**Kick-off: autonomous floor scrubber and sweeper**

Municipal facilities departments can't fill their evening cleaning shifts. Several will tender next year for a robot that sweeps, scrubs and dries hard floors on its own in offices, libraries and town halls. We intend to bid. Plan for 2,000 machines a year.

**The buildings**
- It must pass a 700 mm doorway, turn round on the spot in a 900 mm corridor and park under a 620 mm worktop.
- Empty, it may weigh 80 kg, the limit of the buyers' trolleys.
- It must climb ramps of 1 in 12 with a full tank, and stay put there when it is stopped or loses power.
- Stairs are open. It must notice them and stop in time, on wet floors too.

**The work**
- It carries 22 litres of clean water and 15 litres of recovered water.
- It cleans at least 1,000 square metres an hour, and scrubs for 4.5 hours on one charge.
- No more than 100 mm may stay unscrubbed along a wall.

**Upkeep, which the tenders score**
- Cleaners carry no tools. Whatever is emptied, rinsed or freed of hair each day must come off by hand.
- The buyers' workshops must be able to change motors, wheels, battery and circuit boards with ordinary hand tools.
- The emergency stop must fit the 22 mm panel hole of IEC 60947-5-1, because the workshops stock that type.

**Money**
The tenders will settle near €12,000 a machine. That leaves us a works cost of €5,000, with the tooling spread over the first three years.

Processes and suppliers are open. Bring me a layout with the loads worked out, and tell me plainly which of these points you can't meet.

The designer's answer:

**What 92 kg on a ramp asks for**

I budget 70 kg empty, so the full machine has 92 kg, or 902 N. On 1 in 12 it pulls downhill with 902 × sin 4.8° = 75 N.

A body 580 mm wide leaves 60 mm on each side in the doorway. If it drives 50 mm from a wall, the scrubbed strip must reach within 50 mm of its flank. A 520 mm roller reaches within 30 mm. At 0.7 m/s it covers 0.52 × 0.7 × 3,600 = 1,310 m² an hour before overlap.

**Turning in a 900 mm corridor**

Two drive wheels steer by their difference in speed. With the axle 200 mm farther back, the nose corner would swing on a radius of √(233² + 511²) = 562 mm, a circle of 1.1 m. With the axle near the middle, the corner's radius is about 390 mm and the circle 780 mm. The axle stays in the middle.

**Keeping the drive wheels on the floor**

Wheels fixed to the frame, with castors ahead and behind, would hang in the air at the foot of a ramp. So the body stands on three castors, and each drive wheel has a sprung trailing arm that lets it drop 17 mm and rise 10 mm.

The spring (2.2 mm wire, eight coils, squeezed from 105 to 60 mm) gives about 78 N. Its lever of 127 to 75 makes that 132 N at the tyre, and the hub motor's weight adds 41 N. Stronger springs would take weight off the front castors when the tanks are empty.

The ramp needs 75 N × 0.085 m / 2 = 3.2 N m a wheel. Bought 170 mm hub motors give 8 N m, and 0.98 m/s at 110 rpm. Their spring-applied brakes hold 2 × 8 / 0.085 = 188 N without power. A steel plate on the axle's flats takes the torque to a screw 34 mm away: 440 N at the 15 N m peak.

The arms are die-cast A380. One symmetrical casting serves both sides, which saves a tool and so serves the cost aim.

**A low nose meets a ramp**

The debris tray hangs 20 mm above the floor, 276 mm ahead of the front castors' contact. It would clear only atan(20/276) = 4.1°, and the ramp has 4.8°. A higher tray would need a longer lip to catch litter. Instead, two 25 mm rollers under the tray, 12 mm off the floor, touch first and lift the nose. The tray's edge then clears the slope by about 6 mm. The tray is held by magnets, so its roller wells bear on the steel nose bar under load.

**Two brushes in 150 mm of length**

Between base plate and nose bar there are 150 mm. Two disc brushes that cover 520 mm would need about 260 mm, and would not throw litter into a tray. Two 60 mm rollers at 80 mm pitch take 140 mm: the front one sweeps, the rear one scrubs.

Each has a 0.25 N m motor and a 3:1 toothed belt, which give about 0.7 N m at 1,200 rpm after the belt's losses, or 23 N at the bristles. The motors slide in slots to tension the belts. Two 0.3 N m gear motors turn small side brushes under the nose corners.

The hood is a sawn 6063 extrusion. The die forms the two arches, the screw ports and the water channel in one section; the eight 1 mm jets, the inlet and the threads are drilled.

**Tools that lift, yet follow the floor**

The deck hangs on four parallel links and rises 25 mm. The actuator pulls at a slant, so at worst 39% of its 300 N acts upward: 118 N against a deck of about 65 N. The squeegee and mop ride on a swinging carrier. At full lift its spring asks for about 75 N at the actuator, and the weight for some 25 N more. That lets the same 300 N unit serve both lifts, and its self-locking screw holds them up. Each rod's pin sits in a slot, so the lowered tools move 6 mm either way with the floor.

The carrier is magnetic 430 stainless, so the squeegee hangs on four magnets and two pegs and pulls off by hand.

**Water down, dirty water up**

The waste tank must lift out, so it stands on a shelf under the lid. The clean tank is filled in place and takes the awkward space below and ahead of it. Injection moulding that closed shape would need two halves and a weld; rotational moulding in HDPE needs one cheap mould. The cost aim decides for it.

The waste tank is injection moulded in PP, open at the top for rinsing. The side core for its air port ends 1 mm inside the inner wall; stopped at the tank's rear edge, it would fall 3 mm short and leave the port shut. A suction of 0.1 bar loads its lid with 0.065 m² × 10 kPa = 650 N, so lid and walls are ribbed. A sensor stops pump and fan at 10 litres, and a ball float behind it protects the fan.

**Folded frame, moulded skin**

A welded tube frame would need straightening, and could not be repaired piece by piece. I use a 6 mm base plate and 3 mm folded S235 parts, laser-cut, powder coated and screwed together. They need no tooling beyond simple drilling jigs, which also serves the cost.

Vacuum-formed covers would need cheaper moulds, but every boss and sensor seat would be glued on. The large shells are injection-moulded PC-ABS with 3 mm walls, drafted bosses, and pegs that plug into rubber grommets.

The lid weighs about 0.7 kg with its centre 0.19 m from the hinge: 1.3 N m, held by a 2.5 N m friction hinge.

**Energy, cables and eyes**

A lithium iron phosphate battery of 25.6 V and 40 Ah stores 1,024 Wh in 10.5 kg. Lead-acid at some 35 Wh/kg would weigh 29 kg and take the machine to about 89 kg, over the limit.

The boards sit in a closed bay ahead of the clean tank, and a dam on the tank's top turns spills away from it. Battery, charger and fan leads run up the left side; stop, screen and rear sensors up the right. Cables to arms and deck have slack, and the suction hose shortens as the squeegee lifts.

Two line lasers in the nose meet the floor 290 mm ahead of the bumper. The brakes could give 188 N, but the tyres can't pass it on. They carry 346 N at rest, and their arms pivot 72 mm above the floor and 75 mm ahead of the axle, so each newton of braking takes 72 / 75 = 0.96 N off them. At a friction of 0.6 that leaves 0.6 × 346 / (1 + 0.6 × 0.96) = 132 N, and the full machine stops from 0.7 m/s in 0.7² / (2 × 1.43) = 0.17 m. At 0.2 it has 58 N and needs 0.39 m: the bumper would pass the edge, but not the front castors, which stand 294 mm behind it.

**Building it and opening it**

Wheels and castors go on the base plate first, then brush deck, carrier and nose, then uprights and electronics, then tanks and fan. The loom is plugged in before the front shell closes the bay. The side shells are the last covers on and the first off. The battery slides out behind two hatch screws and a strap.

**Check against the brief**

- Doorway: met, 580 mm wide. Corridor: met as drawn, 780 mm circle; to be worked out again for the longer body below. Worktop: met, 549 mm over the hinge.
- Mass: to be checked. The budget is 70 kg, or about 73 kg with the larger battery below, and the longer body adds to that.
- Ramp: missed. Torque and brakes suffice, but on a wet ramp the grip doesn't; on a dry one it is to be tested. With the larger battery the full machine has 95 kg and pulls with 77 N. Nose downhill, holding that takes 0.96 × 77 = 74 N off the tyres, so a friction of 77 / (346 − 74) = 0.28 is needed with the wheels at mid travel, and about 0.9 with both fully dropped, where they start from only 173 N and lose 1.17 N for each newton of braking. On a wet ramp, at 0.2, the tyres hold 58 N and it slides. The wheel springs must press harder, dropped wheels included; how far they can before the front castors lift has to be worked out.
- Stairs: to be tested, above all on wet floors, where grip limits braking. Near mapped stairs the controller must hold it to 0.25 m/s: even at a friction of 0.05, with 16.5 N on 95 kg, it then stops in 0.18 m, which leaves 0.11 m of the lasers' 290 mm for reacting. Stairs missing from the map are still open: from 0.7 m/s it would need 1.4 m on such a floor, so either the stereo camera must recognise them from farther off than that, or the robot must creep wherever the map is incomplete.
- Clean water: not shown. The tank holds 22 litres as drawn, filled to its brim, but a moulded wall 0.3 mm too thick takes 0.2 litres of that. The longer body must give it room to spare. Recovered water: missed. The tank holds 15 litres to its rim but stops at 10, the price of keeping water out of the fan. It must take 5 litres more below its sensor, in a longer body that also makes room for the larger battery; its turning circle has to be worked out again.
- Area: not shown. Of 1,310 m² an hour, overlap, turns, slow driving and the stops to empty and fill may take 23%; their share has to be worked out on a real floor plan.
- Running time: missed as the battery ages. At a mean of 220 W, which is to be tested, a new battery gives 4.7 hours, but 4.5 hours take 990 of its 1,024 Wh, with nothing left for ageing. It needs 50 Ah: 1,280 / 220 = 5.8 hours when new, for about 2.6 kg more and a larger battery box. Fan, valve and exhaust hose leave no room for that box until the body is longer. At 0.3 litres a minute the clean tank lasts 73 minutes, so 4.5 hours take nearly four fillings. If all the water is picked up, the waste tank stops the robot every 33 minutes.
- Wall strip: 80 mm, if navigation holds the 50 mm gap; to be tested.
- Daily care by hand: met. Tray, rollers, side brushes, squeegee and waste tank need no tools.
- Workshop repair: met; motors, wheels, battery and boards are held by screws, nuts, clips or a strap. A new roller motor comes with its pulley glued on.
- Emergency stop: met, 22.3 mm hole.
- Cost: not costed. Parts, labour and tooling, spread over 6,000 machines, must be priced against the €5,000 before release. The folded frame, shared arm casting, shared actuator and rotationally moulded tank serve it.

One more weak spot: the carrier is lifted at its right end, and I estimate that the far end hangs 6 mm lower. The front blade's end rises about 16 mm at full lift, so some 10 mm remain there; the carrier's twist has to be measured, and its flange made taller if it sags more. The model that follows doesn't have the longer body, the larger tanks, the larger battery or the stronger wheel springs, and I won't release it until all four are in and tested.

design.py (build123d, millimetres) builds the pieces and their assembly, and ends with product, the parts list, where each made piece names the folder of its shop programs. Its other words: bodies: what moves as one, the first standing still; joins: how the copies of a body hold; joints: a tree, each at 0 in the pose drawn; stops: copies that meet at the end of a range; loops: pins that close a linkage; couples: gears, screws, belts and cables; rolls: how it runs on the floor; springs: their two ends; cables: drawn only; order: each copy with the way it comes from, and how far; show: about six seconds of the product at work; along: threaded on before the wire is fixed; carries: the load of its use; yearly: how many are made in a year; spec: the ratings, loads, sizes and flows of such a product; drives: what moves each axis; tools: tool points with their payload. Part 1 of 5:

FILE: design.py
"""Autonomous floor scrubber and sweeper, 650 x 580 x 550. Nose toward -y, origin on the floor under the drive axle."""
import math
from functools import cache

from build123d import *


CUT, COMMON = Mode.SUBTRACT, Mode.INTERSECT
X, Y, Z = Vector(1, 0, 0), Vector(0, 1, 0), Vector(0, 0, 1)
SIDES = (1, -1)  # left, right
FAR = 420  # reaches past every piece

# ---- Skin
WALL = 3
SEAM_GAP = 0.6
PLAN_Y, PLAN_DRAFT = 20, 0.02  # the front curve ends here; behind it the flanks open a little for the mould
SEAM_Y = 160  # between front and rear shell, and between lid and top cover
SLOT_FLOOR, SLOT_TOP, WAIST = 210, 254, 440
BAND_ROWS = [(0, -311, 252, 2.6), (SLOT_FLOOR, -271, 249, 2.6), (SLOT_TOP, -263, 248.5, 2.6)]  # z, nose y, half width, fullness
FRONT_ROWS = [(SLOT_TOP, -252, 248, 2.6), (WAIST, -218, 248, 2.3), (530, -242, 248, 2.3)]
REAR_ROWS = [(0, 316, 251, 3.8), (530, 307, 251, 3.8)]  # z, tail y, half width, fullness
SKIRT_Z = 29  # lower edge of rear and side shells
RIM_Z, RIM_TILT = 509, 1.6  # the rim falls toward the tail
RIM = Plane((0, 0, RIM_Z), X, (0, math.sin(math.radians(RIM_TILT)), math.cos(math.radians(RIM_TILT))))
DOME_Y, DOME_RISE, DOME_EDGE, DOME_POWER = 110, 42, 8, 1.9
LID_EDGE = [(-4, -0.8), (6, 0), (20, 14), (60, 16)]  # height over the rim, inset
LIGHT_H, FRONT_LIGHT_X, REAR_LIGHT_X, LIGHT_SLANT = 15, 188, (106, 226), 9
SCREEN_W, SCREEN_Y, SCREEN_Z, SCREEN_TILT = 270, (174, 286), 523.6, 11  # the flat touch glass lies in a well, flush with the dome at its corners
SCREEN = Plane((0, sum(SCREEN_Y) / 2, SCREEN_Z), X, Z.rotate(Axis.X, -SCREEN_TILT))
GLASS_T, SCREEN_LEDGE, SCREEN_SEAT = 1.8, (9, 6), 2.8  # the ledge's width along x and y, and its depth under the glass's face
HINGE_Z, HINGE_HALF, HINGE_SEAT, LID_RIBS = 545, 76, 534, (14, 40)
CAMERA_Z, CAMERA_Y, CAMERA_WINDOW = 468, -207, (62, 14)
# Stairs and kerbs: degrees by which each sensor looks down. The stereo camera sees the floor from 360 ahead of the bumper on, the nose lasers draw their lines
# 290 ahead of it, the side lasers theirs 190 beside the flanks, and the rear drop sensor meets the floor 150 behind the tail
CAMERA_DIP, LASER_DIP, DROP_DIP, POCKET_LEAN = 15, 42, 45, 17  # the nose lasers' faces lean back, so they look 25 down
SONARS = [(149, 346), (197, 320)]  # x, z on the front flank
SONAR_WINDOW = (46, 18)
HATCH_HALF, HATCH_Z, HATCH_SEAT = 138, (141, 292), 299
STRIPE_Z, STRIPE_T = (125, 140), 1.6
DOCK_Z, DOCK_LEAD_Y, REAR_EYE_Z, REAR_PORT_Z = 68, 311.5, 348, 154
BAND_Z, BAND_END, BAND_EYE = (140, 207), -84, (48, 176)
LINER_WALL = [(30, -186), (70, -146), (205, -73), (236, -92)]  # half of the slot's back wall
GRILLE_X, GRILLE_PITCH, GRILLE_HOLE = 102, 7, 3
LIDAR_Y, LIDAR_D = -232, 46
GREY_SEAM = -125  # between nose deck and side shells
NOSE_Z, NOSE_HALF, NOSE_Y = 96, 285, -330
NOSE_RIM = [(0, NOSE_Y), (100, -329), (180, -323), (231, -307), (261, -283), (277, -249), (284, -195), (NOSE_HALF, -140), (NOSE_HALF, -105)]
SHOULDER_Z = [105, 105, 105, 105, 106, 111, 122, 131, 133]
# Collar, station by station: angle round the plan, height of its edge, how far the crease stands out, heights of crease and foot
COLLAR = [(0, 157, 13, 137, 120), (11, 157, 13, 137, 120), (24, 157, 13, 137, 120), (35, 158, 14, 138, 121), (42, 159, 15, 139, 122),
          (48, 161, 18, 141, 125), (56, 167, 27, 146, 130), (65, 180, 36, 155, 135), (71, 205, 36, 168, 137)]
HOOD_X, HOOD_TOP = 112, 177  # raised pockets of the nose deck
NOSE_EYE_Y, NOSE_EYE_Z = -311, 100
SIDE_HALF, SIDE_LEAN, SIDE_BOW_Y, SIDE_BOW = 285, 0.036, 45, 3000  # side shell: half width at the floor, lean, crown and its parabola
# Side shell, from the nose over the top to the tail: (y, z) of its edge, then of the crease inside the bright band
SIDE_EDGE = [((-150, 174), (-150, 151)), ((-122, 190), (-112, 165)), ((-100, 220), (-78, 200)), ((-72, 290), (-44, 275)), ((-44, 368), (-18, 352)),
             ((-10, 413), (8, 390)), ((48, 441), (56, 415)), ((130, 457), (132, 430)), ((203, 463), (198, 436)), ((245, 448), (229, 424)),
             ((264, 400), (246, 390)), ((274, 290), (256, 285)), ((280, 150), (263, 150)), ((283, 0), (267, 0))]
SIDE_HEM = [(-150, 81), (-62, 81, 18), (-28, 31, 14), (138, 31, 4), (142, 68, 6), (218, 68, 6), (222, SKIRT_Z + 6, 4), (300, SKIRT_Z + 6)]
SIDE_PANEL = [(-62, 153, 6), (222, 150, 95), (250, 290, 200), (228, 434, 42), (2, 398, 75), (-62, 222, 60)]
SIDE_EYE = (-42, 196)
SIDE_PEGS, SIDE_SCREW = [(-30, 300), (110, 135), (205, 260)], (141, 438)
STOP_BUTTON = (196, 385)  # on the right side
FRONT_PEG, REAR_PEG, LUG_AT, LUG_T = (168, 285), (196, sum(STRIPE_Z) / 2), (122, -183), 2.5  # x, z of the shells' pegs; x, y of the front shell's lugs

# ---- Frame
T = 3  # sheet; its inner bend radius is the same
BEND = 2 * T
BASE_Z, BASE_T, BASE_FRONT, BASE_BACK = 100, 6, -118, 280
BASE_TOP = BASE_Z + BASE_T
UPRIGHT_X, UPRIGHT_FRONT, UPRIGHT_BACK, UPRIGHT_TOP = 238, -75, 236, 490
NOSE_FRAME_X, NOSE_FRAME_TOP, NOSE_FRAME_Y = 100, 204.5, (-254, -70)
BAR_Z, BAR_BACK = 81, -268
BAR_TOP = BAR_Z + T
POST_L = 50
BRIDGE_Z = NOSE_FRAME_TOP + POST_L
BRIDGE_TOP = BRIDGE_Z + T
PANEL_Y, ROOF_Z = -163, 494
SEAT_Z, BULKHEAD_Y = 243, 145
TOP_BAR_Z = 497
BOX_HALF, BOX_TOP, BOX_Y, TRAY_HALF, TRAY_TOP = 127, 297, (158, 278), 90, 143
HARNESS, EDGE_GUARD = (0, -174, 64, 15), 2  # x, y, width and depth of the cable way behind the lidar, and the rubber that lines it in steel
LOOM_NOTCH, WHEEL_LEAD = (146, -82, 40, 20), (146, -96)  # cable ways in slot liner and base plate

# ---- Running gear
WHEEL_D, WHEEL_W, TRACK, AXLE_D = 170, 45, 450, 16
AXLE_Z = WHEEL_D / 2
ARM_X, ARM_W, ARM_PIVOT, ARM_SWING = 180, 28, (-75, 72), (-13, 7.5)  # the wheel drops 17 and rises 10
AXLE_FLATS, AXLE_NUT, TORQUE_T, TORQUE_SCREW = 13, (24, 8), 6, (42, 5)  # a plate on the axle's flats is screwed to the arm here, from its pivot
ARM_BRACKET_HALF, ARM_PIN_D = 18.4, 10
SPRING_Y, SPRING_SEAT = 52, 40
WHEEL_SPRING = dict(wire=2.2, outer=28, active_coils=8, free_length=105, fitted_length=BASE_Z - SPRING_SEAT)  # the front castors stay down with empty tanks
CASTORS_AT = [(96, -58), (-96, -58), (0, 245)]  # the body stands on these three
CASTOR_D, CASTOR_TRAIL, CASTOR_HOLES = 65, 17, 26

# ---- Brush deck
ROLLER_L, ROLLER_R, ROLLER_PITCH, DECK_Y = 520, 30, 80, -189
HOOD_HALF, HOOD_ROOF, HOOD_VALLEY = 262, 68, 47.5
HOOD_PORT, PORT_D, CHANNEL_Z, CHANNEL_D, INLET_X, JETS, JET_D = (66, 60), 3.3, 38, 4.2, 130, 8, 1
BELT_PITCH, BELT_TEETH, BELT_W, BIG_TEETH, SMALL_TEETH = 3, 67, 6, 42, 14  # HTD 3M
BELT_SPAN, BELT_TAKE_UP = 56.97, 0.7  # the centres that this belt gives; the motor slides this far each way in slots
MOTOR_AT = (ROLLER_PITCH / 2, math.sqrt(BELT_SPAN ** 2 - (ROLLER_PITCH / 2) ** 2))
BELT_ANGLE = math.degrees(math.atan2(MOTOR_AT[1], MOTOR_AT[0]))
BELT_Z = 8.5  # its middle, out from the hood's end
HUB_D, HUB_L, HUB_BORE, HUB_CIRCLE, HUB_THREAD = 30, 21, 13, 23, 7
BEARING_BORE, BEARING_D, BEARING_W = 8, 16, 5  # 688-2RS, stainless
IDLER_BORE, IDLER_D, IDLER_Z, ROLLER_PLAY = 12, 21, -4, 1.5  # 6801-2RS, stainless, in the roller's idle end; it slides on the cap's stub by the end play
HUB_SEAT = BEARING_D - 0.012
HEX_AF, HEX_L = 10, 18
COVER_EARS, IDLER_EAR = [(4, 40), (28, -14)], (ROLLER_PITCH, 40)
ENDS = [Location(Plane((s * HOOD_HALF, DECK_Y - s * ROLLER_PITCH / 2, ROLLER_R), Y * s, X * s)) for s in SIDES]  # driven ends of sweep and scrub roller
LINK_Y, LINK_ZS, LINK_REACH, DECK_LIFT, LINK_T = -95, (121, 161), 100, 25, 8
LINK_L, LINK_SWING = math.hypot(LINK_REACH, DECK_LIFT / 2), math.degrees(math.atan2(DECK_LIFT / 2, LINK_REACH))
CLEVIS_HALF, CLEVIS_PIN, CLEVIS_HOLES, PIN_D = 15, 18, 9, 8
TOOL_PLAY = 6  # deck and rear tool hang in slots: let down, they bear on the floor and follow it this far each way
SLOT_PIN = CLEVIS_PIN + 2 * TOOL_PLAY
BRUSH_AT, POD_Z, POD_EAR, POD_RIBS = (243, -282), 32, (13, 10), (38, 46, 54, 62)
BRUSH_D, BRUSH_HUB = 60, (21, 29)  # only bristles reach lower than the tray
BIN_HALF, BIN_Z, BIN_MAGNET, BIN_SILL, BIN_DRAFT = 222, (20, 77), (185, -286), 44, 0.015
RAMP_AT, RAMP_D, RAMP_W, RAMP_CLEAR = (60, -292), 25, 13, 12  # two rollers under the tray meet a ramp before its edge does, and lift the nose onto it
RAMP_PIN_D, RAMP_PIN_L, RAMP_BARB, WELL_GAP = 5, 24, 0.2, 0.3  # their pins snap into clips; under load their wells close this gap and bear on the nose bar
RAMP_Z = RAMP_CLEAR + RAMP_D / 2
BUMPER_TRAVEL, BUMPER_GUIDE, BUMPER_SPRING_X, BUMPER_SPRING_Z, BUMPER_SEAT, FORK_AT = 6, (160, -296), 60, 91.3, -330.5, (90, -300)
BUMPER_SPRING = dict(wire=0.8, outer=9, active_coils=16, free_length=78, fitted_length=BAR_BACK - T - BUMPER_SEAT)

# ---- Rear tool
SQUEEGEE_Y, SQUEEGEE_R, MOP_W, CARRIER_Z, BLADE_T, BLADE_OFF, PAD_T = 122, 1300, 540, 36, 3, 13, 8
PAD_Z = 1  # spring and weight press with 46 N while it drags: the blades fold back and let the pad down
PAD_TOP = PAD_Z + PAD_T
CARRIER_PIVOT, CARRIER_ARM_X, CARRIER_SWING = (20, BASE_Z - CLEVIS_PIN), 120, 13
CARRIER_SPRING_Y = 70
CARRIER_BACK, CARRIER_FLANGE = 160, (220, 24)  # a flange of this half length and height keeps the carrier straight when it is lifted by one end
CARRIER_SPRING = dict(wire=2.5, outer=28, active_coils=8, free_length=100, fitted_length=BASE_Z - CARRIER_Z - T)
SQUEEGEE_MAGNETS, SQUEEGEE_PEG, CUFF_RELIEF = (70, 240), 150, 0.8  # with the carrier lifted, the squeegee is pulled off by its end and drawn out under the side shell
RIVETS, RIVET_D, RIVET_Z = 6, 3.2, 24  # through each blade and both walls of its slot
GUIDE_AT, GUIDE_D = (257, 178), 50
REAR_LIFT_AT = (-212, 122)
CLEVISES = [Location(Plane(at, X, -Z)) for at in ((0, -86, NOSE_FRAME_TOP - T), (*REAR_LIFT_AT, SEAT_Z), *[(s * (CARRIER_ARM_X + 7.7), CARRIER_PIVOT[0], BASE_Z) for s in SIDES])]
SLOTTED = [Pos(0, -222, HOOD_ROOF + T), Pos(*REAR_LIFT_AT, CARRIER_Z + T)]
PINS = [*[c.position - Z * CLEVIS_PIN for c in CLEVISES], *[c.position + Z * SLOT_PIN for c in SLOTTED]]
LIFTS = [(PINS[0], PINS[4]), (PINS[1], PINS[5])]  # the eyes of each actuator's case and rod

# ---- Tanks and air
TANK_WALL, TANK_PAD, WASTE_FLANGE = 3.2, 8, 5
CLEAN_HALF, CLEAN_Y, CLEAN_TOP = 195, (-65, 122), 508  # holds 22 litres
CLEAN_PLAN = [(168, -157), (212, -105), (228, -66), (228, -14.3)]
DAM_Y, DAM_H = (-140, -116), 10  # the top rises toward the electronics bay, so that what is spilt runs off to the rear and the sides
FILLER_AT, OZONE_AT, OUTLET_AT = (0, -82), (120, -40), (150, 130)
WASTE_HALF, WASTE_Y, WASTE_TOP, WASTE_WALL, WASTE_DRAFT = 226, (-9, 138), 506, 2.5, 0.6  # holds 15 litres to its rim
TANK_SENSORS = [(-70, 428), (-70, 380)]  # x, z on the bulkhead: pump and fan stop at 10 litres, before the float shuts, and while the tank is out
WASTE_CORNER = (140, 122)  # the rear corners are cut, so that the tank lifts out past the open lid
WASTE_Z = SEAT_Z + T + 3
HANDLE_X, HANDLE_Z, HANDLE_D, HANDLE_THREAD = 125, 484, 10, 11  # one for each hand
HOSE_BORE, HOSE_OD, RISER_Y = 32, 37, 110
FAN_AT, PORT_Z, ELBOW_DROP = (50, 218), 474, 32
ELBOW_LEG = FAN_AT[1] - BULKHEAD_Y - T
INTAKE_X, INTAKE_LEG, INTAKE_D = 56, 70, 52  # the air intake stands between the lid's baffle and its rib, and reaches to the tank's middle
INTAKE_SILL, FLOAT_SEAT, INTAKE_ROOF, INTAKE_RAMP = -20, 6, 26, 32  # three heights from the port's axis, and where its floor has risen to the float's seat
BAFFLE, BAFFLE_H = [(-30, 86), (25, 86), (25, 130)], 45  # hangs from the waste lid between the standpipe and the air intake
EXHAUST_REACH, EXHAUST_Z, EXHAUST_AT = 70, BOX_TOP + 29, (-176, 204)  # the fan blows through a hose and the base plate, onto the floor
PUMP_AT, VALVE_AT = (207, 172), (170, 200)

# ---- Electronics bay: x, z, width, height
POWER_BOARD, CONTROL_BOARD, BOARD_LIFT, BOARD_T, BOARD_EDGE, BOARD_R = (-72, 328, 130, 96), (-62, 417, 110, 64), 10, 1.6, 5, 3
MAIN_FUSE = (43, -14)  # its holder's peg goes through the power board
WHEEL_DRIVER, COMPUTER, MODULE_FLANGE, CAMERA_EARS = (66, 325, 130, 90), (62, 415, 120, 62), 10, 51
MAIN_SWITCH, ROOF_LEAD, SCREEN_LEAD = (95, -184), (-60, -192), (-60, 228)
LEAD_HOLES = {"large": (24, BASE_T), "middle": (14, T), "small": (10, T), "hose": (42, BASE_T)}  # diameter and plate of each grommet
POWER_PLUGS = {"battery": (48, 2), "charger": (10, -37), "switch": (-4, -38), "stop": (-51.5, 34), "wheels": (44, 36), "fan": (22, 36), "sweep": (8, 36), "scrub": (-6, 36),
               "controller": (-29, 36), "computer": (-28, 18), "brakes": (-56, 24)}  # from the board's middle
CONTROL_PLUGS = {"supply": (-30, -24.5), "deck lift": (-8, -25), "rear lift": (8, -25), "brushes": (28, -25), "water": (-30, 25), "lights": (-10, 25), "bus": (8, 25), "sonars": (28, 25),
                 "lasers": (42, 12), "nose": (42, 4), "tail": (42, -3), "waste": (44, -11)}

# ================================================================ sketch and feature helpers

def at_x(x):
    """Sketch plane across X; its coordinates are y, z."""
    return Plane((x, 0, 0), Y, X)


def at_y(y):
    """Sketch plane across Y; its coordinates are x, z, and it faces the nose."""
    return Plane((0, y, 0), X, -Y)


def at_z(z):
    return Plane((0, 0, z), X, Z)


def outline(plane, corners):
    """A closed sketch through corners (u, v) or (u, v, radius)."""
    spots, ends = [Vector(c[0], c[1]) for c in corners], []
    for k, here in enumerate(spots):
        radius = corners[k][2] if len(corners[k]) > 2 else 0
        back, on = (spots[k - 1] - here).normalized(), (spots[(k + 1) % len(spots)] - here).normalized()
        half = math.radians(back.get_angle(on)) / 2
        if radius:
            middle = here + (back + on).normalized() * (radius / math.sin(half) - radius)
            ends.append([here + back * (radius / math.tan(half)), middle, here + on * (radius / math.tan(half))])
        else:
            ends.append([here])
    edges = []
    for here, after in zip(ends, ends[1:] + ends[:1]):
        if len(here) == 3:
            edges.append(Edge.make_three_point_arc(*here))
        if (after[0] - here[-1]).length > 1e-6:
            edges.append(Edge.make_line(here[-1], after[0]))
    return plane * Face(Wire(edges))


def oblong(u, v, width, height, radius=0):
    """Corners of a rectangle about (u, v)."""
    return [(u + a * width / 2, v + b * height / 2, radius) for a, b in ((-1, -1), (1, -1), (1, 1), (-1, 1))]


def both(half):
    """Corners of a symmetric outline from those with u >= 0."""
    return [*half, *[(-c[0], *c[1:]) for c in reversed(half) if c[0]]]


def both_at(u, half):
    return [(u + c[0], *c[1:]) for c in both(half)]


def slab(plane, corners, depth, mode=Mode.ADD):
    extrude(outline(plane, corners), amount=abs(depth), dir=plane.z_dir * math.copysign(1, depth), mode=mode)


def blend(*sections, mode=Mode.ADD):
    """A ruled loft through (plane, corners) sections."""
    loft([outline(*s) for s in sections], ruled=True, mode=mode)


def block(xs, ys, zs, mode=Mode.ADD):
    low = [min(pair) for pair in (xs, ys, zs)]
    add(Solid.make_box(*[abs(b - a) for a, b in (xs, ys, zs)], Plane(low)), mode=mode)


def rods(places, way, d, length, mode=Mode.ADD, draft=0):
    """Round bosses or holes from each place along way; with draft they narrow toward their far end."""
    tip = d / 2 - length * math.tan(math.radians(draft))
    planes = [Plane(Vector(p), z_dir=way) for p in places]
    add([Solid.make_cone(d / 2, tip, length, p) if draft else Solid.make_cylinder(d / 2, length, p) for p in planes], mode=mode)


def turned(profile, mode=Mode.ADD):
    """Revolves (radius, z) corners about Z."""
    revolve(outline(Plane.XZ, profile), Axis.Z, mode=mode)


def pair(*places):
    """Each place on the left and on the right."""
    return [(s * p[0], *p[1:]) for s in SIDES for p in places]


def seat(at, way, across=None):
    """The place of a part whose Z points along way."""
    return Location(Plane(Vector(at), x_dir=across, z_dir=way) if across else Plane(Vector(at), z_dir=way))


def moulded(forms):
    """A moulding is its outer form less the room that the core fills, and less what slides form."""
    with BuildPart() as piece:
        add(forms[0])
        for steel in forms[1:]:
            add(steel, mode=CUT)
    return piece.part


def row_at(rows, z):
    low, high = next(((a, b) for a, b in zip(rows, rows[1:]) if z <= b[0]), rows[-2:])
    return [u + (v - u) * (z - low[0]) / (high[0] - low[0]) for u, v in zip(low, high)]


def plan_point(row, angle, inset=0):
    """A point of the body's plan, by its angle from the middle of nose or tail; past 90 it runs on along the flank."""
    z, end, half, full = row
    centre = PLAN_Y if end < 0 else SEAM_Y
    way = math.copysign(1, end)

    def point(a):
        s, c = abs(math.sin(math.radians(a))), math.cos(math.radians(a))
        reach = (s ** full + c ** full) ** (-1 / full) if c > 0 else 1 / s
        out = abs(end - centre) * c * reach
        return Vector(math.copysign((half - PLAN_DRAFT * out) * s * reach, a), centre + way * out, z)

    along = (point(angle + 0.05) - point(angle - 0.05)).normalized()
    return point(angle) + Vector(along.Y, -along.X) * (way * inset)


def skin_point(rows, x, z, inset=0):
    """The point of the nose's or tail's skin that lies at x, z."""
    low, high = 0, 90
    for _ in range(24):
        middle = (low + high) / 2
        low, high = (middle, high) if plan_point(row_at(rows, z), middle, inset).X < abs(x) else (low, middle)
    return plan_point(row_at(rows, z), math.copysign(low, x), inset)


def skin_plane(rows, x, z, inset=0):
    """The plane that touches the skin at x, z, and faces out."""
    here = skin_point(rows, x, z)
    along = skin_point(rows, x + 1, z) - skin_point(rows, x - 1, z)
    out = along.cross(skin_point(rows, x, z + 1) - here).normalized() * -math.copysign(1, rows[0][1])
    return Plane(here - out * inset, along.normalized(), out)


def skin_x(y, z):
    """Half width of the black body."""
    row = row_at(REAR_ROWS if y > SEAM_Y else FRONT_ROWS if z > SLOT_TOP else BAND_ROWS, z)
    centre = SEAM_Y if y > SEAM_Y else PLAN_Y
    out = (y - centre) * math.copysign(1, row[1])
    return (row[2] - PLAN_DRAFT * out) * (1 - (max(out, 0) / abs(row[1] - centre)) ** row[3]) ** (1 / row[3])


def arch(points):
    """A spline through the points, closed by a straight line."""
    curve = Edge.make_spline(points, parameters=list(range(len(points))))
    return Wire([curve, Edge.make_line(points[-1], points[0])])


def plan_wire(row, inset=0, past=0, plane=None):
    last = (128 if row[1] < 0 else 102) + past
    points = [plan_point(row, last * k / 16, inset) for k in range(-16, 17)]
    if plane:
        points = [Vector(p.X, p.Y, plane.origin.Z - (p.Y - plane.origin.Y) * plane.z_dir.Y / plane.z_dir.Z) for p in points]
    return arch(points)


def hull(rows, z0, z1, inset=0, past=0):
    """The front or rear of the body between two heights, as a solid."""
    heights = [z0, *[r[0] for r in rows[1:-1] if z0 < r[0] < z1], z1]
    return Solid.make_loft([plan_wire(row_at(rows, z), inset, past) for z in heights], ruled=True)


def rim_slab(below, depth, xs=(-FAR, FAR), mode=Mode.ADD):
    """A layer that starts so far below the rim."""
    slab(RIM.offset(-below), [(xs[0], -FAR), (xs[1], -FAR), (xs[1], FAR), (xs[0], FAR)], depth, mode)


# ================================================================ screws: where each head bears, and the way it faces

def facing(way, places):
    return [(Vector(p), way) for p in places]


def outward(*places):
    """Screws that go in from the left and from the right."""
    return [(Vector(p), X * math.copysign(1, p[0])) for p in pair(*places)]


def carried(frames, places):
    """Screws of a part that is used in several places."""
    return [((f * Pos(p)).position, f.z_axis.direction) for f in frames for p in places]


def ring_of(centre, diameter, angles, z):
    return [(centre[0] + diameter / 2 * math.cos(math.radians(a)), centre[1] + diameter / 2 * math.sin(math.radians(a)), z) for a in angles]


def board_holes(board):
    return [(u, v) for u, v, _ in oblong(0, 0, board[2] - 2 * BOARD_EDGE, board[3] - 2 * BOARD_EDGE)]


def module_holes(module):
    return [(module[0] + s * (module[2] - MODULE_FLANGE) / 2, PANEL_Y - 2 * T, module[1] + s * (module[3] / 2 - 10)) for s in SIDES]


def waste_inset(z):
    return (WASTE_TOP - z) * math.tan(math.radians(WASTE_DRAFT))


def squeegee_y(x):
    return SQUEEGEE_Y - SQUEEGEE_R + math.sqrt(SQUEEGEE_R ** 2 - x ** 2)


HUB_SCREWS = ring_of((0, 0), HUB_CIRCLE, (90, 210, 330), T)
MOTOR_SCREWS = ring_of(MOTOR_AT, 31, [BELT_ANGLE + 90 * k for k in range(4)], T)
PORT_SCREWS = [(ROLLER_PITCH / 2 + s * HOOD_PORT[0], HOOD_PORT[1] - ROLLER_R, T) for s in SIDES]
PLUG_SCREW = (ROLLER_PITCH / 2, CHANNEL_Z - ROLLER_R, T)
CLEVIS_SCREWS = [(0, s * CLEVIS_HOLES, T) for s in SIDES]
SLOTTED_SCREWS = [(0, y, T) for y in (-10, 0, 10)]
HANDLE_WALLS = [(Vector(side * HANDLE_X, y - s * waste_inset(HANDLE_Z + 5), HANDLE_Z), Y * s) for side in SIDES for y, s in zip(WASTE_Y[::-1], SIDES)]
TORQUE_X, SENSOR_EARS = ARM_X - ARM_W / 2 - TORQUE_T, 19
AXLE_END = TORQUE_X - AXLE_NUT[1] - 2
POD_PLACES = [Pos(s * BRUSH_AT[0], BRUSH_AT[1]) * Rot(0, 0, s * math.degrees(math.atan2(POD_EAR[1], POD_EAR[0]))) for s in SIDES]
POD_SPAN = math.hypot(*POD_EAR)
FAN_FEET = ring_of(FAN_AT, 80, (90, 210, 330), BOX_TOP - T)
LINK_PIVOTS = [(NOSE_FRAME_X, LINK_Y, z) for z in LINK_ZS]
DECK_PIVOTS = [(NOSE_FRAME_X, LINK_Y - LINK_REACH, z - DECK_LIFT / 2) for z in LINK_ZS]

# Machine screws and set screws go in with medium thread lock; the channel plugs and the hose barb with thread sealant.
FIXINGS = {
    "castor": ("Screw M6x10", facing(-Z, [(u, v, BASE_Z - T) for at in CASTORS_AT for u, v, _ in oblong(*at, 2 * CASTOR_HOLES, 2 * CASTOR_HOLES)])),
    "arm bracket": ("Screw M6x10", facing(-Z, pair(*[(ARM_X, ARM_PIVOT[0] + s * 9, BASE_Z - T) for s in SIDES]))),
    "torque plate": ("Screw M5x16", [(Vector(s * TORQUE_X, ARM_PIVOT[0] + TORQUE_SCREW[0], ARM_PIVOT[1] + TORQUE_SCREW[1]), -X * s) for s in SIDES]),
    "nose frame": ("Screw M5x8", facing(Z, pair((84, -108, BASE_TOP + T), (84, -78, BASE_TOP + T)))),
    "nose bar": ("Screw M5x8", facing(-Y, pair((83, BAR_BACK - T, 106), (83, BAR_BACK - T, 122)))),
    "upright": ("Screw M5x8", facing(Z, pair(*[(UPRIGHT_X + 12, y, BASE_TOP + T) for y in (108, 164, 220)]))),
    "bridge": ("Screw M5x8", outward((UPRIGHT_X, -60, 238), (UPRIGHT_X, -28, 238))),
    "post foot": ("Screw M5x8", facing(-Z, pair((45, -128, NOSE_FRAME_TOP - T)))),
    "post head": ("Screw M5x8", facing(Z, pair((45, -128, BRIDGE_TOP)))),
    "panel": ("Screw M5x8", facing(-Z, pair((120, -181, BRIDGE_Z)))),
    "tank seat": ("Screw M5x8", outward((UPRIGHT_X, 30, 227), (UPRIGHT_X, 100, 227))),
    "battery tray": ("Screw M5x8", facing(Z, pair(*[(TRAY_HALF + 13, y, BASE_TOP + T) for y in (175, 265)]))),
    "battery box": ("Screw M5x8", facing(Z, pair(*[(BOX_HALF + 13, y, BASE_TOP + T) for y in (175, 265)]))),
    "top bar": ("Screw M5x8", outward((UPRIGHT_X, 180, 479), (UPRIGHT_X, 216, 479))),
    "channel plug": ("Screw M5x12", carried(ENDS, [PLUG_SCREW])),
    "handle": ("Screw M5x12", [(at + way, way) for at, way in HANDLE_WALLS]),
    "end plate": ("Screw M4x12", carried(ENDS, PORT_SCREWS)),
    "lift bracket": ("Screw M4x8", facing(Z, pair(*[(70, DECK_Y + s * ROLLER_PITCH / 2, HOOD_ROOF + T) for s in SIDES]))),
    "rear shell": ("Screw M4x8", facing(Y, pair((REAR_PEG[0], UPRIGHT_BACK + T, 344)))),
    "front shell": ("Screw M4x8", facing(Z, pair((*LUG_AT, ROOF_Z + LUG_T)))),
    "side shell": ("Screw M4x8", outward((UPRIGHT_X + T, *SIDE_SCREW))),
    "liner": ("Screw M4x12", facing(Z, pair((36, -244, SLOT_FLOOR), (85, -232, SLOT_FLOOR)))),
    "display": ("Screw M4x8", facing(-Z, pair((100, 200, TOP_BAR_Z - T), (100, 250, TOP_BAR_Z - T)))),
    "hinge": ("Screw M4x8", facing(-Z, pair((68, 169, TOP_BAR_Z - T)))),
    "fan": ("Screw M4x8", facing(-Z, FAN_FEET)),
    "modules": ("Screw M3x6", facing(-Y, [*module_holes(WHEEL_DRIVER), *module_holes(COMPUTER), *pair((CAMERA_EARS, PANEL_Y - 2 * T, CAMERA_Z))])),
    "deck actuator": ("Screw M4x8", carried(CLEVISES[:1], CLEVIS_SCREWS)),
    "rear actuator": ("Screw M4x8", carried(CLEVISES[1:2], CLEVIS_SCREWS)),
    "carrier pivot": ("Screw M4x8", carried(CLEVISES[2:], CLEVIS_SCREWS)),
    "deck rod": ("Screw M3x6", carried(SLOTTED[:1], SLOTTED_SCREWS)),
    "rear rod": ("Screw M3x6", carried(SLOTTED[1:], SLOTTED_SCREWS)),
    "tray stop": ("Cap screw M3x6", facing(-Z, pair(*[(BIN_MAGNET[0], BIN_MAGNET[1] + s * 10.5, BAR_Z) for s in SIDES]))),  # the tray's posts sit between these heads
    "belt cover": ("Screw M3x6", carried(ENDS, [(*ear, 2 * T) for ear in COVER_EARS])),
    "fan hood": ("Screw M4x8", facing(Z, [(FAN_AT[0] + s * 57, FAN_AT[1] + s * 40, BOX_TOP + T) for s in SIDES])),
    "elbow": ("Screw M3x6", facing(Y, [(FAN_AT[0] + s * 26, BULKHEAD_Y + 2 * T, PORT_Z) for s in SIDES])),
    "tank sensor": ("Screw M3x6", facing(Y, [(x + s * SENSOR_EARS, BULKHEAD_Y + 2 * T, z) for x, z in TANK_SENSORS for s in SIDES])),
    "pump": ("Screw M4x8", facing(Z, [*[(PUMP_AT[0], PUMP_AT[1] + s * 46, BASE_TOP + 2) for s in SIDES], *[(VALVE_AT[0], VALVE_AT[1] + s * 22, BASE_TOP + 2) for s in SIDES]])),
    "spring guide": ("Screw M4x30", facing(Y, pair((BUMPER_SPRING_X, BAR_BACK, BUMPER_SPRING_Z)))),
    "lidar": ("Screw M3x6", facing(-Z, pair((12, LIDAR_Y, NOSE_FRAME_TOP - T)))),
    "fork": ("Screw M3x6", facing(Z, pair(*[(FORK_AT[0] + s * 10, FORK_AT[1], BAR_TOP + 3) for s in SIDES]))),
    "boards": ("Screw M3x6", facing(-Y, [(b[0] + u, PANEL_Y - BOARD_LIFT - BOARD_T, b[1] + v) for b in (POWER_BOARD, CONTROL_BOARD) for u, v in board_holes(b)])),
    "hub": ("Sunk screw M3x8", carried(ENDS, HUB_SCREWS)),
    "roller motor": ("Screw M3x8", carried(ENDS, MOTOR_SCREWS)),
    "brush motor": ("Screw M3x6", facing(-Z, [(f * Pos(0, s * 8.5, POD_Z)).position for f in POD_PLACES for s in SIDES])),
    "nose deck": ("Shell screw", facing(-Z, pair((120, -302, BAR_Z), (205, -290, BAR_Z)))),
    "top cover": ("Shell screw", facing(-Z, pair((185, 185, TOP_BAR_Z - T), (165, 250, TOP_BAR_Z - T)))),
    "hatch": ("Small shell screw", facing(Y, pair((131, HATCH_SEAT + 2.5, 243)))),
    "lid": ("Small shell screw", facing(-Z, pair(*[(LID_RIBS[1], y, HINGE_SEAT - 2) for y in (110, 142)]))),
    "pod": ("Small shell screw", carried(POD_PLACES, [(s * POD_SPAN, 0, BAR_TOP) for s in SIDES])),
    "idler cap": ("Thumb screw M3x6", carried(ENDS, [(*IDLER_EAR, 2 * T)])),
    "squeegee": ("Cap screw M5x8", facing(-Z, pair((SQUEEGEE_PEG, squeegee_y(SQUEEGEE_PEG), CARRIER_Z)))),  # these heads drag the squeegee along
    "link": ("Shoulder screw", outward(*LINK_PIVOTS)),
    "deck link": ("Shoulder screw", outward(*DECK_PIVOTS)),
    "bumper": ("Shoulder screw", facing(Z, pair((*BUMPER_GUIDE, BAR_TOP)))),
    "guide roller": ("Long shoulder screw", facing(-Z, pair((*GUIDE_AT, CARRIER_Z)))),
}
NUTTED = ("link", "deck link", "bumper", "guide roller")
# Screws that end in a clinch nut: its thread, and how far behind the head it stands
CLINCHED = {**dict.fromkeys(("nose bar", "bridge", "panel", "tank seat", "top bar"), (5, 2 * T)),
            **dict.fromkeys(("rear shell", "side shell", "fan hood", "deck actuator", "rear actuator"), (4, 2 * T)),
            "front shell": (4, LUG_T + T), "liner": (4, SLOT_FLOOR - NOSE_FRAME_TOP + T)}
CLINCH_HOLE = {4: 5.4, 5: 6.4}


def spots(fixing):
    return [at for at, _ in FIXINGS[fixing][1]]


def drill(fixing, d, depth=12):
    """Holes on the axes of these screws: clearance, or a thread at its major diameter."""
    add([Solid.make_cylinder(d / 2, depth + 1, Plane(at + way, z_dir=-way)) for at, way in FIXINGS[fixing][1]], mode=CUT)


def clinch_holes(*fixings):
    for fixing in fixings:
        drill(fixing, CLINCH_HOLE[CLINCHED[fixing][0]])


def clinch_nuts(size):
    """The fixing and the place of each clinch nut of this size."""
    return [(fixing, seat(at - way * grip, -way)) for fixing, (d, grip) in CLINCHED.items() if d == size for at, way in FIXINGS[fixing][1]]


def seats(piece):
    return [seat(at, way) for kind, places in FIXINGS.values() if kind == piece for at, way in places]


def screws(fixing, only=slice(None)):
    """The names of these screws' copies."""
    piece, before = FIXINGS[fixing][0], 0
    for name, (kind, places) in FIXINGS.items():
        if name == fixing:
            return [f"{piece}-{before + k + 1}" for k in range(len(places))][only]
        before += len(places) * (kind == piece)


# ================================================================ shells

def light_ends(xs, gap, slants, mode):
    """The band under the rim between xs, with slanted ends."""
    low, lean = -LIGHT_H, [slant * (LIGHT_H + 30) / LIGHT_H for slant in slants]
    corners = [(xs[0] + gap + slants[0], low), (xs[1] - gap - slants[1], low), (xs[1] - gap - slants[1] + lean[1], 30), (xs[0] + gap + slants[0] - lean[0], 30)]
    slab(Plane(RIM.origin + RIM.y_dir * FAR, X, -RIM.y_dir), corners, 2 * FAR, mode)


def sonar_planes():
    return [skin_plane(FRONT_ROWS, x, z) for x, z in pair(*SONARS)]


@cache
def front_shell_forms():
    def funnel(grow, mode):
        blend((at_y(CAMERA_Y - 36), oblong(0, CAMERA_Z, 146 + 2 * grow, 58 + 2 * grow, 20 + grow)),
              (at_y(CAMERA_Y + grow), oblong(0, CAMERA_Z, 70 + 2 * grow, 20 + 2 * grow, 7 + grow)), mode=mode)

    with BuildPart() as outer:
        add(hull(FRONT_ROWS, SLOT_TOP, 530))
        funnel(0, CUT)
        slab(at_y(CAMERA_Y - 1), oblong(0, CAMERA_Z, *CAMERA_WINDOW, 5), -6, CUT)
        for plane in sonar_planes():  # the windows run the way the mould opens
            middle, width = plane.offset(-WALL).origin, SONAR_WINDOW[0] * abs(plane.z_dir.Y)
            blend(*[(at_y(middle.Y + back), oblong(middle.X, middle.Z, width + 2 * grow, SONAR_WINDOW[1] + 2 * grow, 8 + grow)) for back, grow in ((24, -0.6), (-24, 0.6))], mode=CUT)
    with BuildPart() as room:
        add(hull(FRONT_ROWS, SLOT_TOP - 8, 534, WALL, 1))
        funnel(WALL, CUT)
        for plane in sonar_planes():  # flat seats of the ultrasonic sensors
            tops = [plane.offset(-WALL - 2.5).from_local_coords((u, v)) for u, v, _ in oblong(0, 0, 76, 25)]
            blend((Plane(tops[0], plane.x_dir, plane.z_dir), [(0, 0), (76, 0), (76, 25), (0, 25)]),
                  (plane.offset(2), oblong(0, 0, 100, 44)), mode=CUT)
        for x, z in pair(FRONT_PEG):
            rods([(x, PANEL_Y + 3, z)], -Y, 8, 50, CUT, -0.6)
            rods([(x, PANEL_Y + 4, z)], -Y, 4.4, PANEL_Y + 3 - skin_point(FRONT_ROWS, x, z, WALL).Y, draft=0.6)
        for x, y in pair(LUG_AT):
            slab(at_z(ROOF_Z), both_at(x, [(9, y - 34), (8, y + 7, 5)]), LUG_T, CUT)
        rim_slab(0, 60)
        light_ends((-FRONT_LIGHT_X, FRONT_LIGHT_X), 0, (LIGHT_SLANT / 2,) * 2, Mode.ADD)
        block((-FAR, FAR), (SEAM_Y - SEAM_GAP / 2, FAR), (200, 560))
        slab(at_x(-FAR), [(-80, 240), (-30, 372, 150), (30, 428, 120), (170, 452), (170, 240)], 2 * FAR)  # open behind the side shells
    return outer.part, room.part


def make_front_shell():
    """Plugs onto the electronics panel, and is held by two screws under the lid."""
    with BuildPart() as shell:
        add(moulded(front_shell_forms()))
        drill("front shell", 4.5)
    return shell.part


def light_forms(rows, xs, slants):
    nose = rows is FRONT_ROWS
    with BuildPart() as outer:
        add(hull(rows, 475, 528))
        light_ends(xs, 0.2 if nose else SEAM_GAP, slants, COMMON)
        if not nose:
            rim_slab(0, 60, mode=CUT)
    with BuildPart() as room:
        add(hull(rows, 470, 530, WALL, 1))
        rim_slab(SEAM_GAP if nose else LIGHT_H, 60 if nose else -60)
    return outer.part, room.part


def front_light_forms():
    return light_forms(FRONT_ROWS, (-FRONT_LIGHT_X, FRONT_LIGHT_X), (LIGHT_SLANT / 2,) * 2)


def make_front_light():
    return moulded(front_light_forms())


def rear_light_forms():
    return light_forms(REAR_ROWS, REAR_LIGHT_X, (LIGHT_SLANT, 0))


def make_left_rear_light():
    return moulded(rear_light_forms())


def mirrored(piece):
    with BuildPart() as other:
        add(mirror_of(piece))
    return other.part


def mirror_of(shape):
    return shape.mirror(Plane.YZ)


def make_right_rear_light():
    return mirrored(make_left_rear_light())


def hatch_corners(gap):
    low, high = HATCH_Z[0] + gap, HATCH_Z[1] - gap
    return both([(HATCH_HALF - gap, low, 2), (HATCH_HALF - gap, high, 12 - gap)])


def dish(y0, y1, z, width, height, radius, grow, mode):
    """A recess in the tail, from y0 in to its floor at y1."""
    flare = 0.15 * (y0 - y1)
    blend((at_y(y0), oblong(0, z, width + 2 * (grow + flare), height + 2 * (grow + flare), radius + grow + flare)),
          (at_y(y1 - grow), oblong(0, z, width + 2 * grow, height + 2 * grow, radius + grow)), mode=mode)


@cache
def rear_shell_forms():
    ears = spots("hatch")
    wells, pegs = spots("rear shell"), [Vector(x, UPRIGHT_BACK + 2, z) for x, z in pair(REAR_PEG)]
    with BuildPart() as outer:
        add(hull(REAR_ROWS, SKIRT_Z, 528))
        rim_slab(0, 60, mode=CUT)
        light_ends(REAR_LIGHT_X, 0, (LIGHT_SLANT, 0), CUT)
        light_ends([-x for x in REAR_LIGHT_X[::-1]], 0, (0, LIGHT_SLANT), CUT)
        slab(at_y(HATCH_SEAT), hatch_corners(0), -30, CUT)
        ear_x, ear_z = HATCH_HALF - 13, ears[0].Z
        slab(at_y(285), both([(HATCH_HALF, HATCH_Z[0], 2), (HATCH_HALF, ear_z - 6), (ear_x, ear_z - 6, 5), (ear_x, ear_z + 6, 5), (HATCH_HALF, ear_z + 6), (HATCH_HALF, HATCH_Z[1], 12)]), -15, CUT)
        dish(320, 305, 391, 134, 26, 2, 0, CUT)  # grip
        blend(*[(at_y(y), oblong(0, 391, width, 30)) for y, width in ((304.5, 1.8), (307.5, 1.5))])  # and the rib that parts it
        dish(320, 305, DOCK_Z, 54, 38, 16, 0, CUT)
        dish(320, DOCK_LEAD_Y, SKIRT_Z + 8, 48, 40, 3, 0, CUT)  # leads the dock's tongue up to the contacts
        slab(at_y(300), oblong(0, DOCK_Z, 42, 22, 10), -8, CUT)  # charging contacts
        slab(at_y(300), oblong(0, REAR_EYE_Z, 58, 6, 2.9), -20, CUT)  # slit of the rear range sensor
        for side in SIDES:
            slab(at_y(250), oblong(side * 201, SKIRT_Z, 10, 30, 4), -70, CUT)  # drain notches
        rods([*wells, *[p + Y * T for p in pegs]], Y, 8.4, 70, CUT, -0.6)
        rods(wells, -Y, 4.5, 6, CUT)
        rods([p + Y * T for p in pegs], -Y, 4.4, 9, CUT, 0.6)  # cored from under the stripe
    with BuildPart() as room:
        add(hull(REAR_ROWS, SKIRT_Z - 8, 532, WALL, 1))
        rim_slab(0, 60, mode=CUT)
        dish(320, 305, 391, 134, 26, 2, WALL, CUT)
        dish(320, 305, DOCK_Z, 54, 38, 16, WALL, CUT)
        dish(320, DOCK_LEAD_Y, SKIRT_Z + 8, 48, 40, 3, WALL, CUT)
        blend((at_y(305.5), oblong(0, REAR_EYE_Z, 70, 16, 2)), (at_y(312), oblong(0, REAR_EYE_Z, 72, 18, 2)), mode=CUT)  # the sensor's seat
        rods([*[p - Y * T for p in wells], *pegs], Y, 13, 70, CUT, -0.6)
        rods([p - Y * 8 for p in pegs], Y, 8, 9, CUT, -0.6)
        for ear in ears:
            side = math.copysign(1, ear.X)
            block((side * (HATCH_HALF - 14), side * (HATCH_HALF + 2.5)), (HATCH_SEAT - 2.5, HATCH_SEAT + 1), (ear.Z - 6.2, ear.Z + 6.2), CUT)
            blend((at_y(HATCH_SEAT), oblong(side * (HATCH_HALF + 1), ear.Z, 3, 12.4)), (at_y(310), oblong(side * (HATCH_HALF + 1), ear.Z, 3.4, 12.8)), mode=CUT)
            rods([(ear.X, HATCH_SEAT - 9, ear.Z)], Y, 6, 8, CUT, -1)
            rods([(ear.X, HATCH_SEAT - 10, ear.Z)], Y, 2.3, 11)
        block((-FAR, FAR), (0, SEAM_Y + SEAM_GAP / 2), (0, 560))
        for side in SIDES:  # open behind the side shells
            slab(at_x(side * 225), [(150, 0), (244, 0), (240, 430, 40), (150, 452)], side * 60)
    return outer.part, room.part


def make_rear_shell():
    return moulded(rear_shell_forms())


@cache
def battery_hatch_forms():
    screws = spots("hatch")
    with BuildPart() as outer:
        add(hull(REAR_ROWS, HATCH_Z[0] - 5, HATCH_Z[1] + 5))
        slab(at_y(280), hatch_corners(SEAM_GAP), -50, COMMON)
        dish(320, 306, 219, 64, 46, 5, 0, CUT)  # docking target
        rods(pair((24, 311.6, 186)), Y, 4, 5, CUT, -3)  # two dimples under it
        rods([(0, 300, HATCH_Z[1])], Y, 16, 20, CUT)  # finger notch
        slab(at_y(300), both([(27, HATCH_Z[0] - 2), (16, REAR_PORT_Z + 12, 3)]), -20, CUT)  # rear drop sensor
        rods(screws, Y, 6.2, 12, CUT, -1)
        rods(screws, -Y, 3.2, 6, CUT)
    with BuildPart() as room:
        add(hull(REAR_ROWS, HATCH_Z[0] - 10, HATCH_Z[1] + 10, WALL, 1))
        dish(320, 306, 219, 64, 46, 5, WALL, CUT)
        blend((at_y(HATCH_SEAT + 10), oblong(0, REAR_PORT_Z + 2, 62, 32, 2)), (at_y(314), oblong(0, REAR_PORT_Z + 2, 64, 34, 2)), mode=CUT)  # the sensor's seat
        rods([(p.X, HATCH_SEAT, p.Z) for p in screws], Y, 10.4, 12, CUT, -1)
    return outer.part, room.part


def make_battery_hatch():
    return moulded(battery_hatch_forms())


@cache
def rear_stripe_forms():
    with BuildPart() as outer:
        add(hull(REAR_ROWS, *STRIPE_Z, -STRIPE_T - 0.1))
        block((-214, 214), (200, FAR), (0, 200), COMMON)
    return outer.part, hull(REAR_ROWS, STRIPE_Z[0] - 10, STRIPE_Z[1] + 10, -0.1, 1)


def make_rear_stripe():
    return moulded(rear_stripe_forms())


def dome_z(x, y):
    reach, full = (DOME_Y - row_at(FRONT_ROWS, RIM_Z)[1], 2.6) if y < DOME_Y else (REAR_ROWS[1][1] - DOME_Y, 3.6)
    out = ((abs(x) / REAR_ROWS[0][2]) ** full + (abs(y - DOME_Y) / reach) ** full) ** (1 / full)
    return RIM_Z - y * math.tan(math.radians(RIM_TILT)) + DOME_RISE - (DOME_RISE - DOME_EDGE) * out ** DOME_POWER


@cache
def under_dome(down=0):
    grid = [[(x, y, dome_z(x, y) - down) for x in range(-270, 271, 30)] for y in range(-270, 331, 30)]
    return Solid.extrude(Face.make_surface_from_array_of_points(grid, tol=0.15, max_deg=4), (0, 0, -110))


def crown(rows, wall):
    """Lid or top cover, outside or inside: an upright edge, a bevel and the dome."""
    row = row_at(rows, RIM_Z + 15 if rows is FRONT_ROWS else RIM_Z - 6)  # the lid's nose gives a fingertip a ledge
    edge = [plan_wire(row, inset + wall, wall / 3, RIM.offset(up - wall * 0.4)) for up, inset in LID_EDGE]
    return Solid.make_loft(edge, ruled=True) & under_dome(wall)


def top_bosses(fixing, seat_z, d, pilot):
    for p in spots(fixing):
        rods([(p.X, p.Y, seat_z)], Z, d, 45, CUT, -0.6)
        rods([(p.X, p.Y, seat_z - 1)], Z, pilot, dome_z(p.X, p.Y) - seat_z - 1.6, draft=0.55)


@cache
def lid_forms():
    with BuildPart() as outer:
        add(crown(FRONT_ROWS, 0))
        block((-FAR, FAR), (SEAM_Y - 0.8, FAR), (480, 570), CUT)
        slab(at_z(520), oblong(0, SEAM_Y, 2 * HINGE_HALF + 2, 10, 2), 40, CUT)
    with BuildPart() as room:
        add(crown(FRONT_ROWS, WALL))
        for y in (-140, -40, 60):  # cross ribs
            low = dome_z(120, y) - 8
            blend((at_z(low), oblong(0, y, 2 * FAR, 1.5)), (at_z(low + 30), oblong(0, y, 2 * FAR, 2.2)), mode=CUT)
        for x in [s * x for s in SIDES for x in LID_RIBS]:  # these carry the hinge's torque into the dome
            blend((at_z(HINGE_SEAT), oblong(x, 53, 1.5, 186)), (at_z(HINGE_SEAT + 30), oblong(x, 53, 2.2, 187)), mode=CUT)
        top_bosses("lid", HINGE_SEAT, 6, 2.4)
        rim_slab(0, -60)
    return outer.part, room.part


def make_lid():
    return moulded(lid_forms())


def screen_corners(inset_x, inset_y):
    return oblong(0, sum(SCREEN_Y) / 2, SCREEN_W - 2 * inset_x, SCREEN_Y[1] - SCREEN_Y[0] - 2 * inset_y, max(3 - inset_y, 1))


def screen_layer(insets, below, depth):
    """A body with the screen's plan, from so far below the glass's face upward; insets are at its foot and at its top."""
    with BuildPart() as layer:
        blend(*[(at_z(z), screen_corners(*inset)) for z, inset in zip((500, 560), insets)])
        slab(SCREEN.offset(-below), oblong(0, 0, FAR, FAR), depth, COMMON)
    return layer.part

@cache
def top_cover_forms():
    well, frame = screen_layer([(0, 0), (-1, -1)], SCREEN_SEAT, 40), screen_layer([(-2.5, -2.5), (-3.5, -3.5)], SCREEN_SEAT + 2.5, 40)
    with BuildPart() as outer:
        add(crown(REAR_ROWS, 0))
        block((-FAR, FAR), (0, SEAM_Y + 0.8), (480, 570), CUT)
        slab(at_z(520), oblong(0, SEAM_Y, 2 * HINGE_HALF + 2, 15, 2), 40, CUT)
        add(well, mode=CUT)
        slab(at_z(505), screen_corners(*SCREEN_LEDGE), 60, CUT)
        rods(spots("top cover"), Z, 12, 10)
    with BuildPart() as room:
        add(crown(REAR_ROWS, WALL))
        rim_slab(-SEAM_GAP / 2, -60)
        add(frame, mode=CUT)
        top_bosses("top cover", TOP_BAR_Z, 8.4, 3.5)
    return outer.part, room.part


def make_top_cover():
    return moulded(top_cover_forms())


SCREEN_GASKET, SCREEN_GASKET_T = [oblong(0, 0, SCREEN_W - 2 * u, SCREEN_Y[1] - SCREEN_Y[0] - 2 * v, 2) for u, v in ((1, 0), (8, 4.5))], 1.5


def make_screen_gasket():
    """The display's screws draw its glass down onto this."""
    with BuildPart() as gasket:
        slab(at_z(0), SCREEN_GASKET[0], SCREEN_GASKET_T)
        slab(at_z(0), SCREEN_GASKET[1], SCREEN_GASKET_T, CUT)
    return gasket.part


def hood_plane(side):
    """Upright, facing out of the band at a raised pocket; its coordinates are across and z."""
    touch = skin_plane(BAND_ROWS, side * HOOD_X, 160)
    out = Vector(touch.z_dir.X, touch.z_dir.Y).normalized()
    return Plane((touch.origin.X, touch.origin.Y, 0), Z.cross(out), out)


def hood_window(side, back=0):
    """The leaning face at the back of a raised pocket."""
    plane = hood_plane(side)
    return Plane(plane.from_local_coords((0, 162, 3)), plane.x_dir, plane.z_dir + Z * math.tan(math.radians(POCKET_LEAN))).offset(-back)


def band_eye(x, z, y):
    grow = (-266 - y) * 0.02
    return oblong(x, z, 30 + 2 * grow, 10 + 2 * grow, 3 + grow)


@cache
def lower_band_forms():
    with BuildPart() as outer:
        add(hull(BAND_ROWS, *BAND_Z))
        block((-FAR, FAR), (BAND_END, FAR), (100, 260), CUT)
        slab(at_z(190), both([(25, -258), (25, -226), (110, -218, 60), (190, -150, 60), (214, BAND_END + 1)]), 30, CUT)  # leaves a ledge under the liner
        rods([(p.X, p.Y, 200) for p in spots("liner")], Z, 4.5, 10, CUT)
    with BuildPart() as room:
        add(hull(BAND_ROWS, 100, NOSE_FRAME_TOP, WALL, 1))
        block((-FAR, FAR), (-FAR, FAR), (90, BAND_Z[0]))
        for side in SIDES:  # notches for the line lasers
            slab(hood_plane(side).offset(-12), both([(16, 130), (14, 173)]), 24)
    with BuildPart() as slide:
        for side in SIDES:
            blend(*[(at_y(y), band_eye(side * BAND_EYE[0], BAND_EYE[1], y)) for y in (-266, -340)])
    return outer.part, room.part, slide.part


def make_lower_band():
    return moulded(lower_band_forms())


def liner_wall(z, grow):
    front = [(x, y - grow, 20 * (k < 3)) for k, (x, y) in enumerate(LINER_WALL)]
    back = [(x, y + WALL + grow, 20 * (k < 3)) for k, (x, y) in enumerate(LINER_WALL)]
    return at_z(z), [*front, *back[::-1], *[(-x, y, r) for x, y, r in back], *[(-x, y, r) for x, y, r in front[::-1]]]


def liner_y(x):
    return row_at(LINER_WALL[1:3], x)[1]


@cache
def slot_liner_forms():
    with BuildPart() as outer:
        add(hull(BAND_ROWS, BAND_Z[1], SLOT_FLOOR))
        slab(at_z(200), both([(205, -68), (260, -101), (260, 300)]), 20, CUT)
        blend(liner_wall(SLOT_FLOOR - 1, 0.35), liner_wall(BRIDGE_Z - 2.5, -0.25))
        slab(at_z(200), both([(LIDAR_D / 2, LIDAR_Y - LIDAR_D / 2, 22), (LIDAR_D / 2, LIDAR_Y + 42, 3)]), 12, CUT)
        rods([(p.X, p.Y, 200) for p in spots("liner")], Z, 4.5, 12, CUT)
        rods([(p.X, p.Y, 200) for p in spots("post foot")], Z, 12, 12, CUT)
        for way in (HARNESS, *pair(LOOM_NOTCH)):  # cable ways
            slab(at_z(200), oblong(*way, 6), SLOT_FLOOR - 200, CUT)
    with BuildPart() as room:
        block((-FAR, FAR), (-FAR, FAR), (150, BAND_Z[1]))
    with BuildPart() as slide:
        holes = [(GRILLE_X + GRILLE_PITCH * (k - (6 - abs(row)) / 2), 233 + 6 * row) for row in range(-2, 3) for k in range(7 - abs(row))]
        rods([(x, liner_y(x) - 2, z) for x, z in holes], Y, GRILLE_HOLE, 30)
        slab(at_z(215), [(GRILLE_X - 28, liner_y(GRILLE_X - 28) + 8), (GRILLE_X + 28, liner_y(GRILLE_X + 28) + 8), (GRILLE_X + 28, 0), (GRILLE_X - 28, 0)], 36)
    return outer.part, room.part, slide.part


def make_slot_liner():
    return moulded(slot_liner_forms())


def nose_rim(inset):
    """Half of the nose's outline."""
    points = [Vector(p) for p in NOSE_RIM]
    ahead, behind = [*points[1:], points[-1] + Y], [Vector(-points[1].X, points[1].Y), *points[:-1]]
    along = [((a - p).normalized() + (p - b).normalized()).normalized() for a, p, b in zip(ahead, points, behind)]
    return [p + Vector(-t.Y, t.X) * inset for p, t in zip(points, along)]


def across(half, heights):
    """A section from one flank round the nose to the other."""
    left = [Vector(p.X, p.Y if k < len(half) - 1 else NOSE_RIM[-1][1], z) for k, (p, z) in enumerate(zip(half, heights))]
    return arch([Vector(-p.X, p.Y, p.Z) for p in left[:0:-1]] + left)


def nose_body(wall):
    count = len(COLLAR)

    def rim(inset, down):
        return across(nose_rim(inset), [z - down for z in SHOULDER_Z])

    def collar(column, out, up, edge=False):
        return across([plan_point(row_at(BAND_ROWS, c[1]), c[0], -out - (0 if edge else c[2])) for c in COLLAR], [c[column] + up for c in COLLAR])

    hem = across(nose_rim(wall - 0.7), [BAR_Z - wall] * count)
    cap = across([plan_point(row_at(BAND_ROWS, c[1]), c[0], 24) for c in COLLAR], [225] * count)
    wall_top, shoulder = rim(wall + 0.3, 6 + wall * 0.2), rim(6 + wall * 0.3, wall)
    deck, foot = collar(4, 9 - wall * 0.3, -wall), collar(4, 3 - wall, 5.5 - wall * 0.3)
    crease, edge = collar(3, -wall * 0.9, -wall * 0.4), collar(1, 3.5 - wall * 0.6, -wall * 0.9, True)
    inside = collar(1, -5, 2 - wall, True)
    bands = [[hem, wall_top], [wall_top, rim(2 + wall * 0.75, 1.8 + wall * 0.7), shoulder], [shoulder, deck],
             [deck, collar(4, 5 - wall * 0.7, 1.7 - wall * 0.7), foot], [foot, crease], [crease, edge], [edge, inside], [inside, cap]]
    faces = [face for band in bands for face in Shell.make_loft(band, ruled=len(band) == 2).faces()]
    return Solid(Shell([*faces, Face(hem), Face(cap)])).fix()


@cache
def nose_deck_forms():
    def hood(side, wall):
        plane = hood_plane(side)
        flat = Plane(plane.origin, plane.x_dir, Z)
        return [(flat.offset(112 - wall), oblong(0, -4 + wall / 2, 84 - 2 * wall, 36 - wall, 5 - wall)),
                (flat.offset(HOOD_TOP - wall), oblong(0, 4 + wall / 2, 30 - 2 * wall, 20 - wall, 5 - wall))]

    def scoop(side, wall):
        window = hood_window(side, wall)
        return [(window, both([(10 + wall, -11 - wall), (11 + wall, 24)])), (window.offset(18 + wall), both([(36 + wall, -24 - wall), (38 + wall, 24)]))]

    def eye(grow, mode):
        blend((at_z(NOSE_EYE_Z - grow), oblong(0, NOSE_EYE_Y, 56 + 2 * grow, 16 + 2 * grow, 6 + grow)),
              (at_z(125), oblong(0, NOSE_EYE_Y, 70 + 2 * grow, 28 + 2 * grow, 11 + grow)), mode=mode)

    seam = Solid.make_box(1.2, 16, 20, Plane((-0.6, NOSE_Y - 3, NOSE_Z - 2))) - nose_body(0.6)  # from the camera's pocket to the bumper
    with BuildPart() as bosses:
        rods([(p.X, p.Y, BAR_TOP) for p in spots("nose deck")], Z, 8.4, 40, draft=-0.6)
        rods([(p.X, p.Y, BAR_Z) for p in spots("nose deck")], Z, 3.5, 45, CUT, 0.55)
    with BuildPart() as outer:
        add(nose_body(0))
        for side in SIDES:
            blend(*hood(side, 0))
            blend(*scoop(side, 0), mode=CUT)
            window = hood_window(side)
            slab(Plane(window.origin - Z * 16, window.x_dir, Z), oblong(0, 0.4, 15, 5.4), 40, CUT)
        eye(0, CUT)
        add(seam, mode=CUT)
        slab(at_z(90), oblong(0, NOSE_EYE_Y, 50, 11, 4), 12, CUT)
        block((-FAR, FAR), (GREY_SEAM - SEAM_GAP / 2, 0), (50, 260), CUT)
    with BuildPart() as room:
        add(nose_body(WALL))
        for side in SIDES:
            blend(*hood(side, WALL))
        for side in SIDES:
            blend(*scoop(side, 2), mode=CUT)
        add(hull(BAND_ROWS, 70, 230, -SEAM_GAP))
        eye(2.5, CUT)
        block((-FAR, FAR), (-FAR, FAR), (40, NOSE_Z))
        add(bosses.part, mode=CUT)
    return outer.part, room.part


def make_nose_deck():
    return moulded(nose_deck_forms())


def side_x(y, z):
    return SIDE_HALF - SIDE_LEAN * z - (y - SIDE_BOW_Y) ** 2 / SIDE_BOW


@cache
def side_face(inset):
    """All that lies inside the side shell's big crowned face."""
    def section(z):
        bow = [(side_x(y, z) - inset, y, z) for y in (-170, 75, 320)]
        return Wire([Edge.make_three_point_arc(*bow), *Wire.make_polygon([bow[2], (150, 320, z), (150, -170, z), bow[0]], close=False).edges()])

    return Solid.make_loft([section(-20), section(500)], ruled=True)
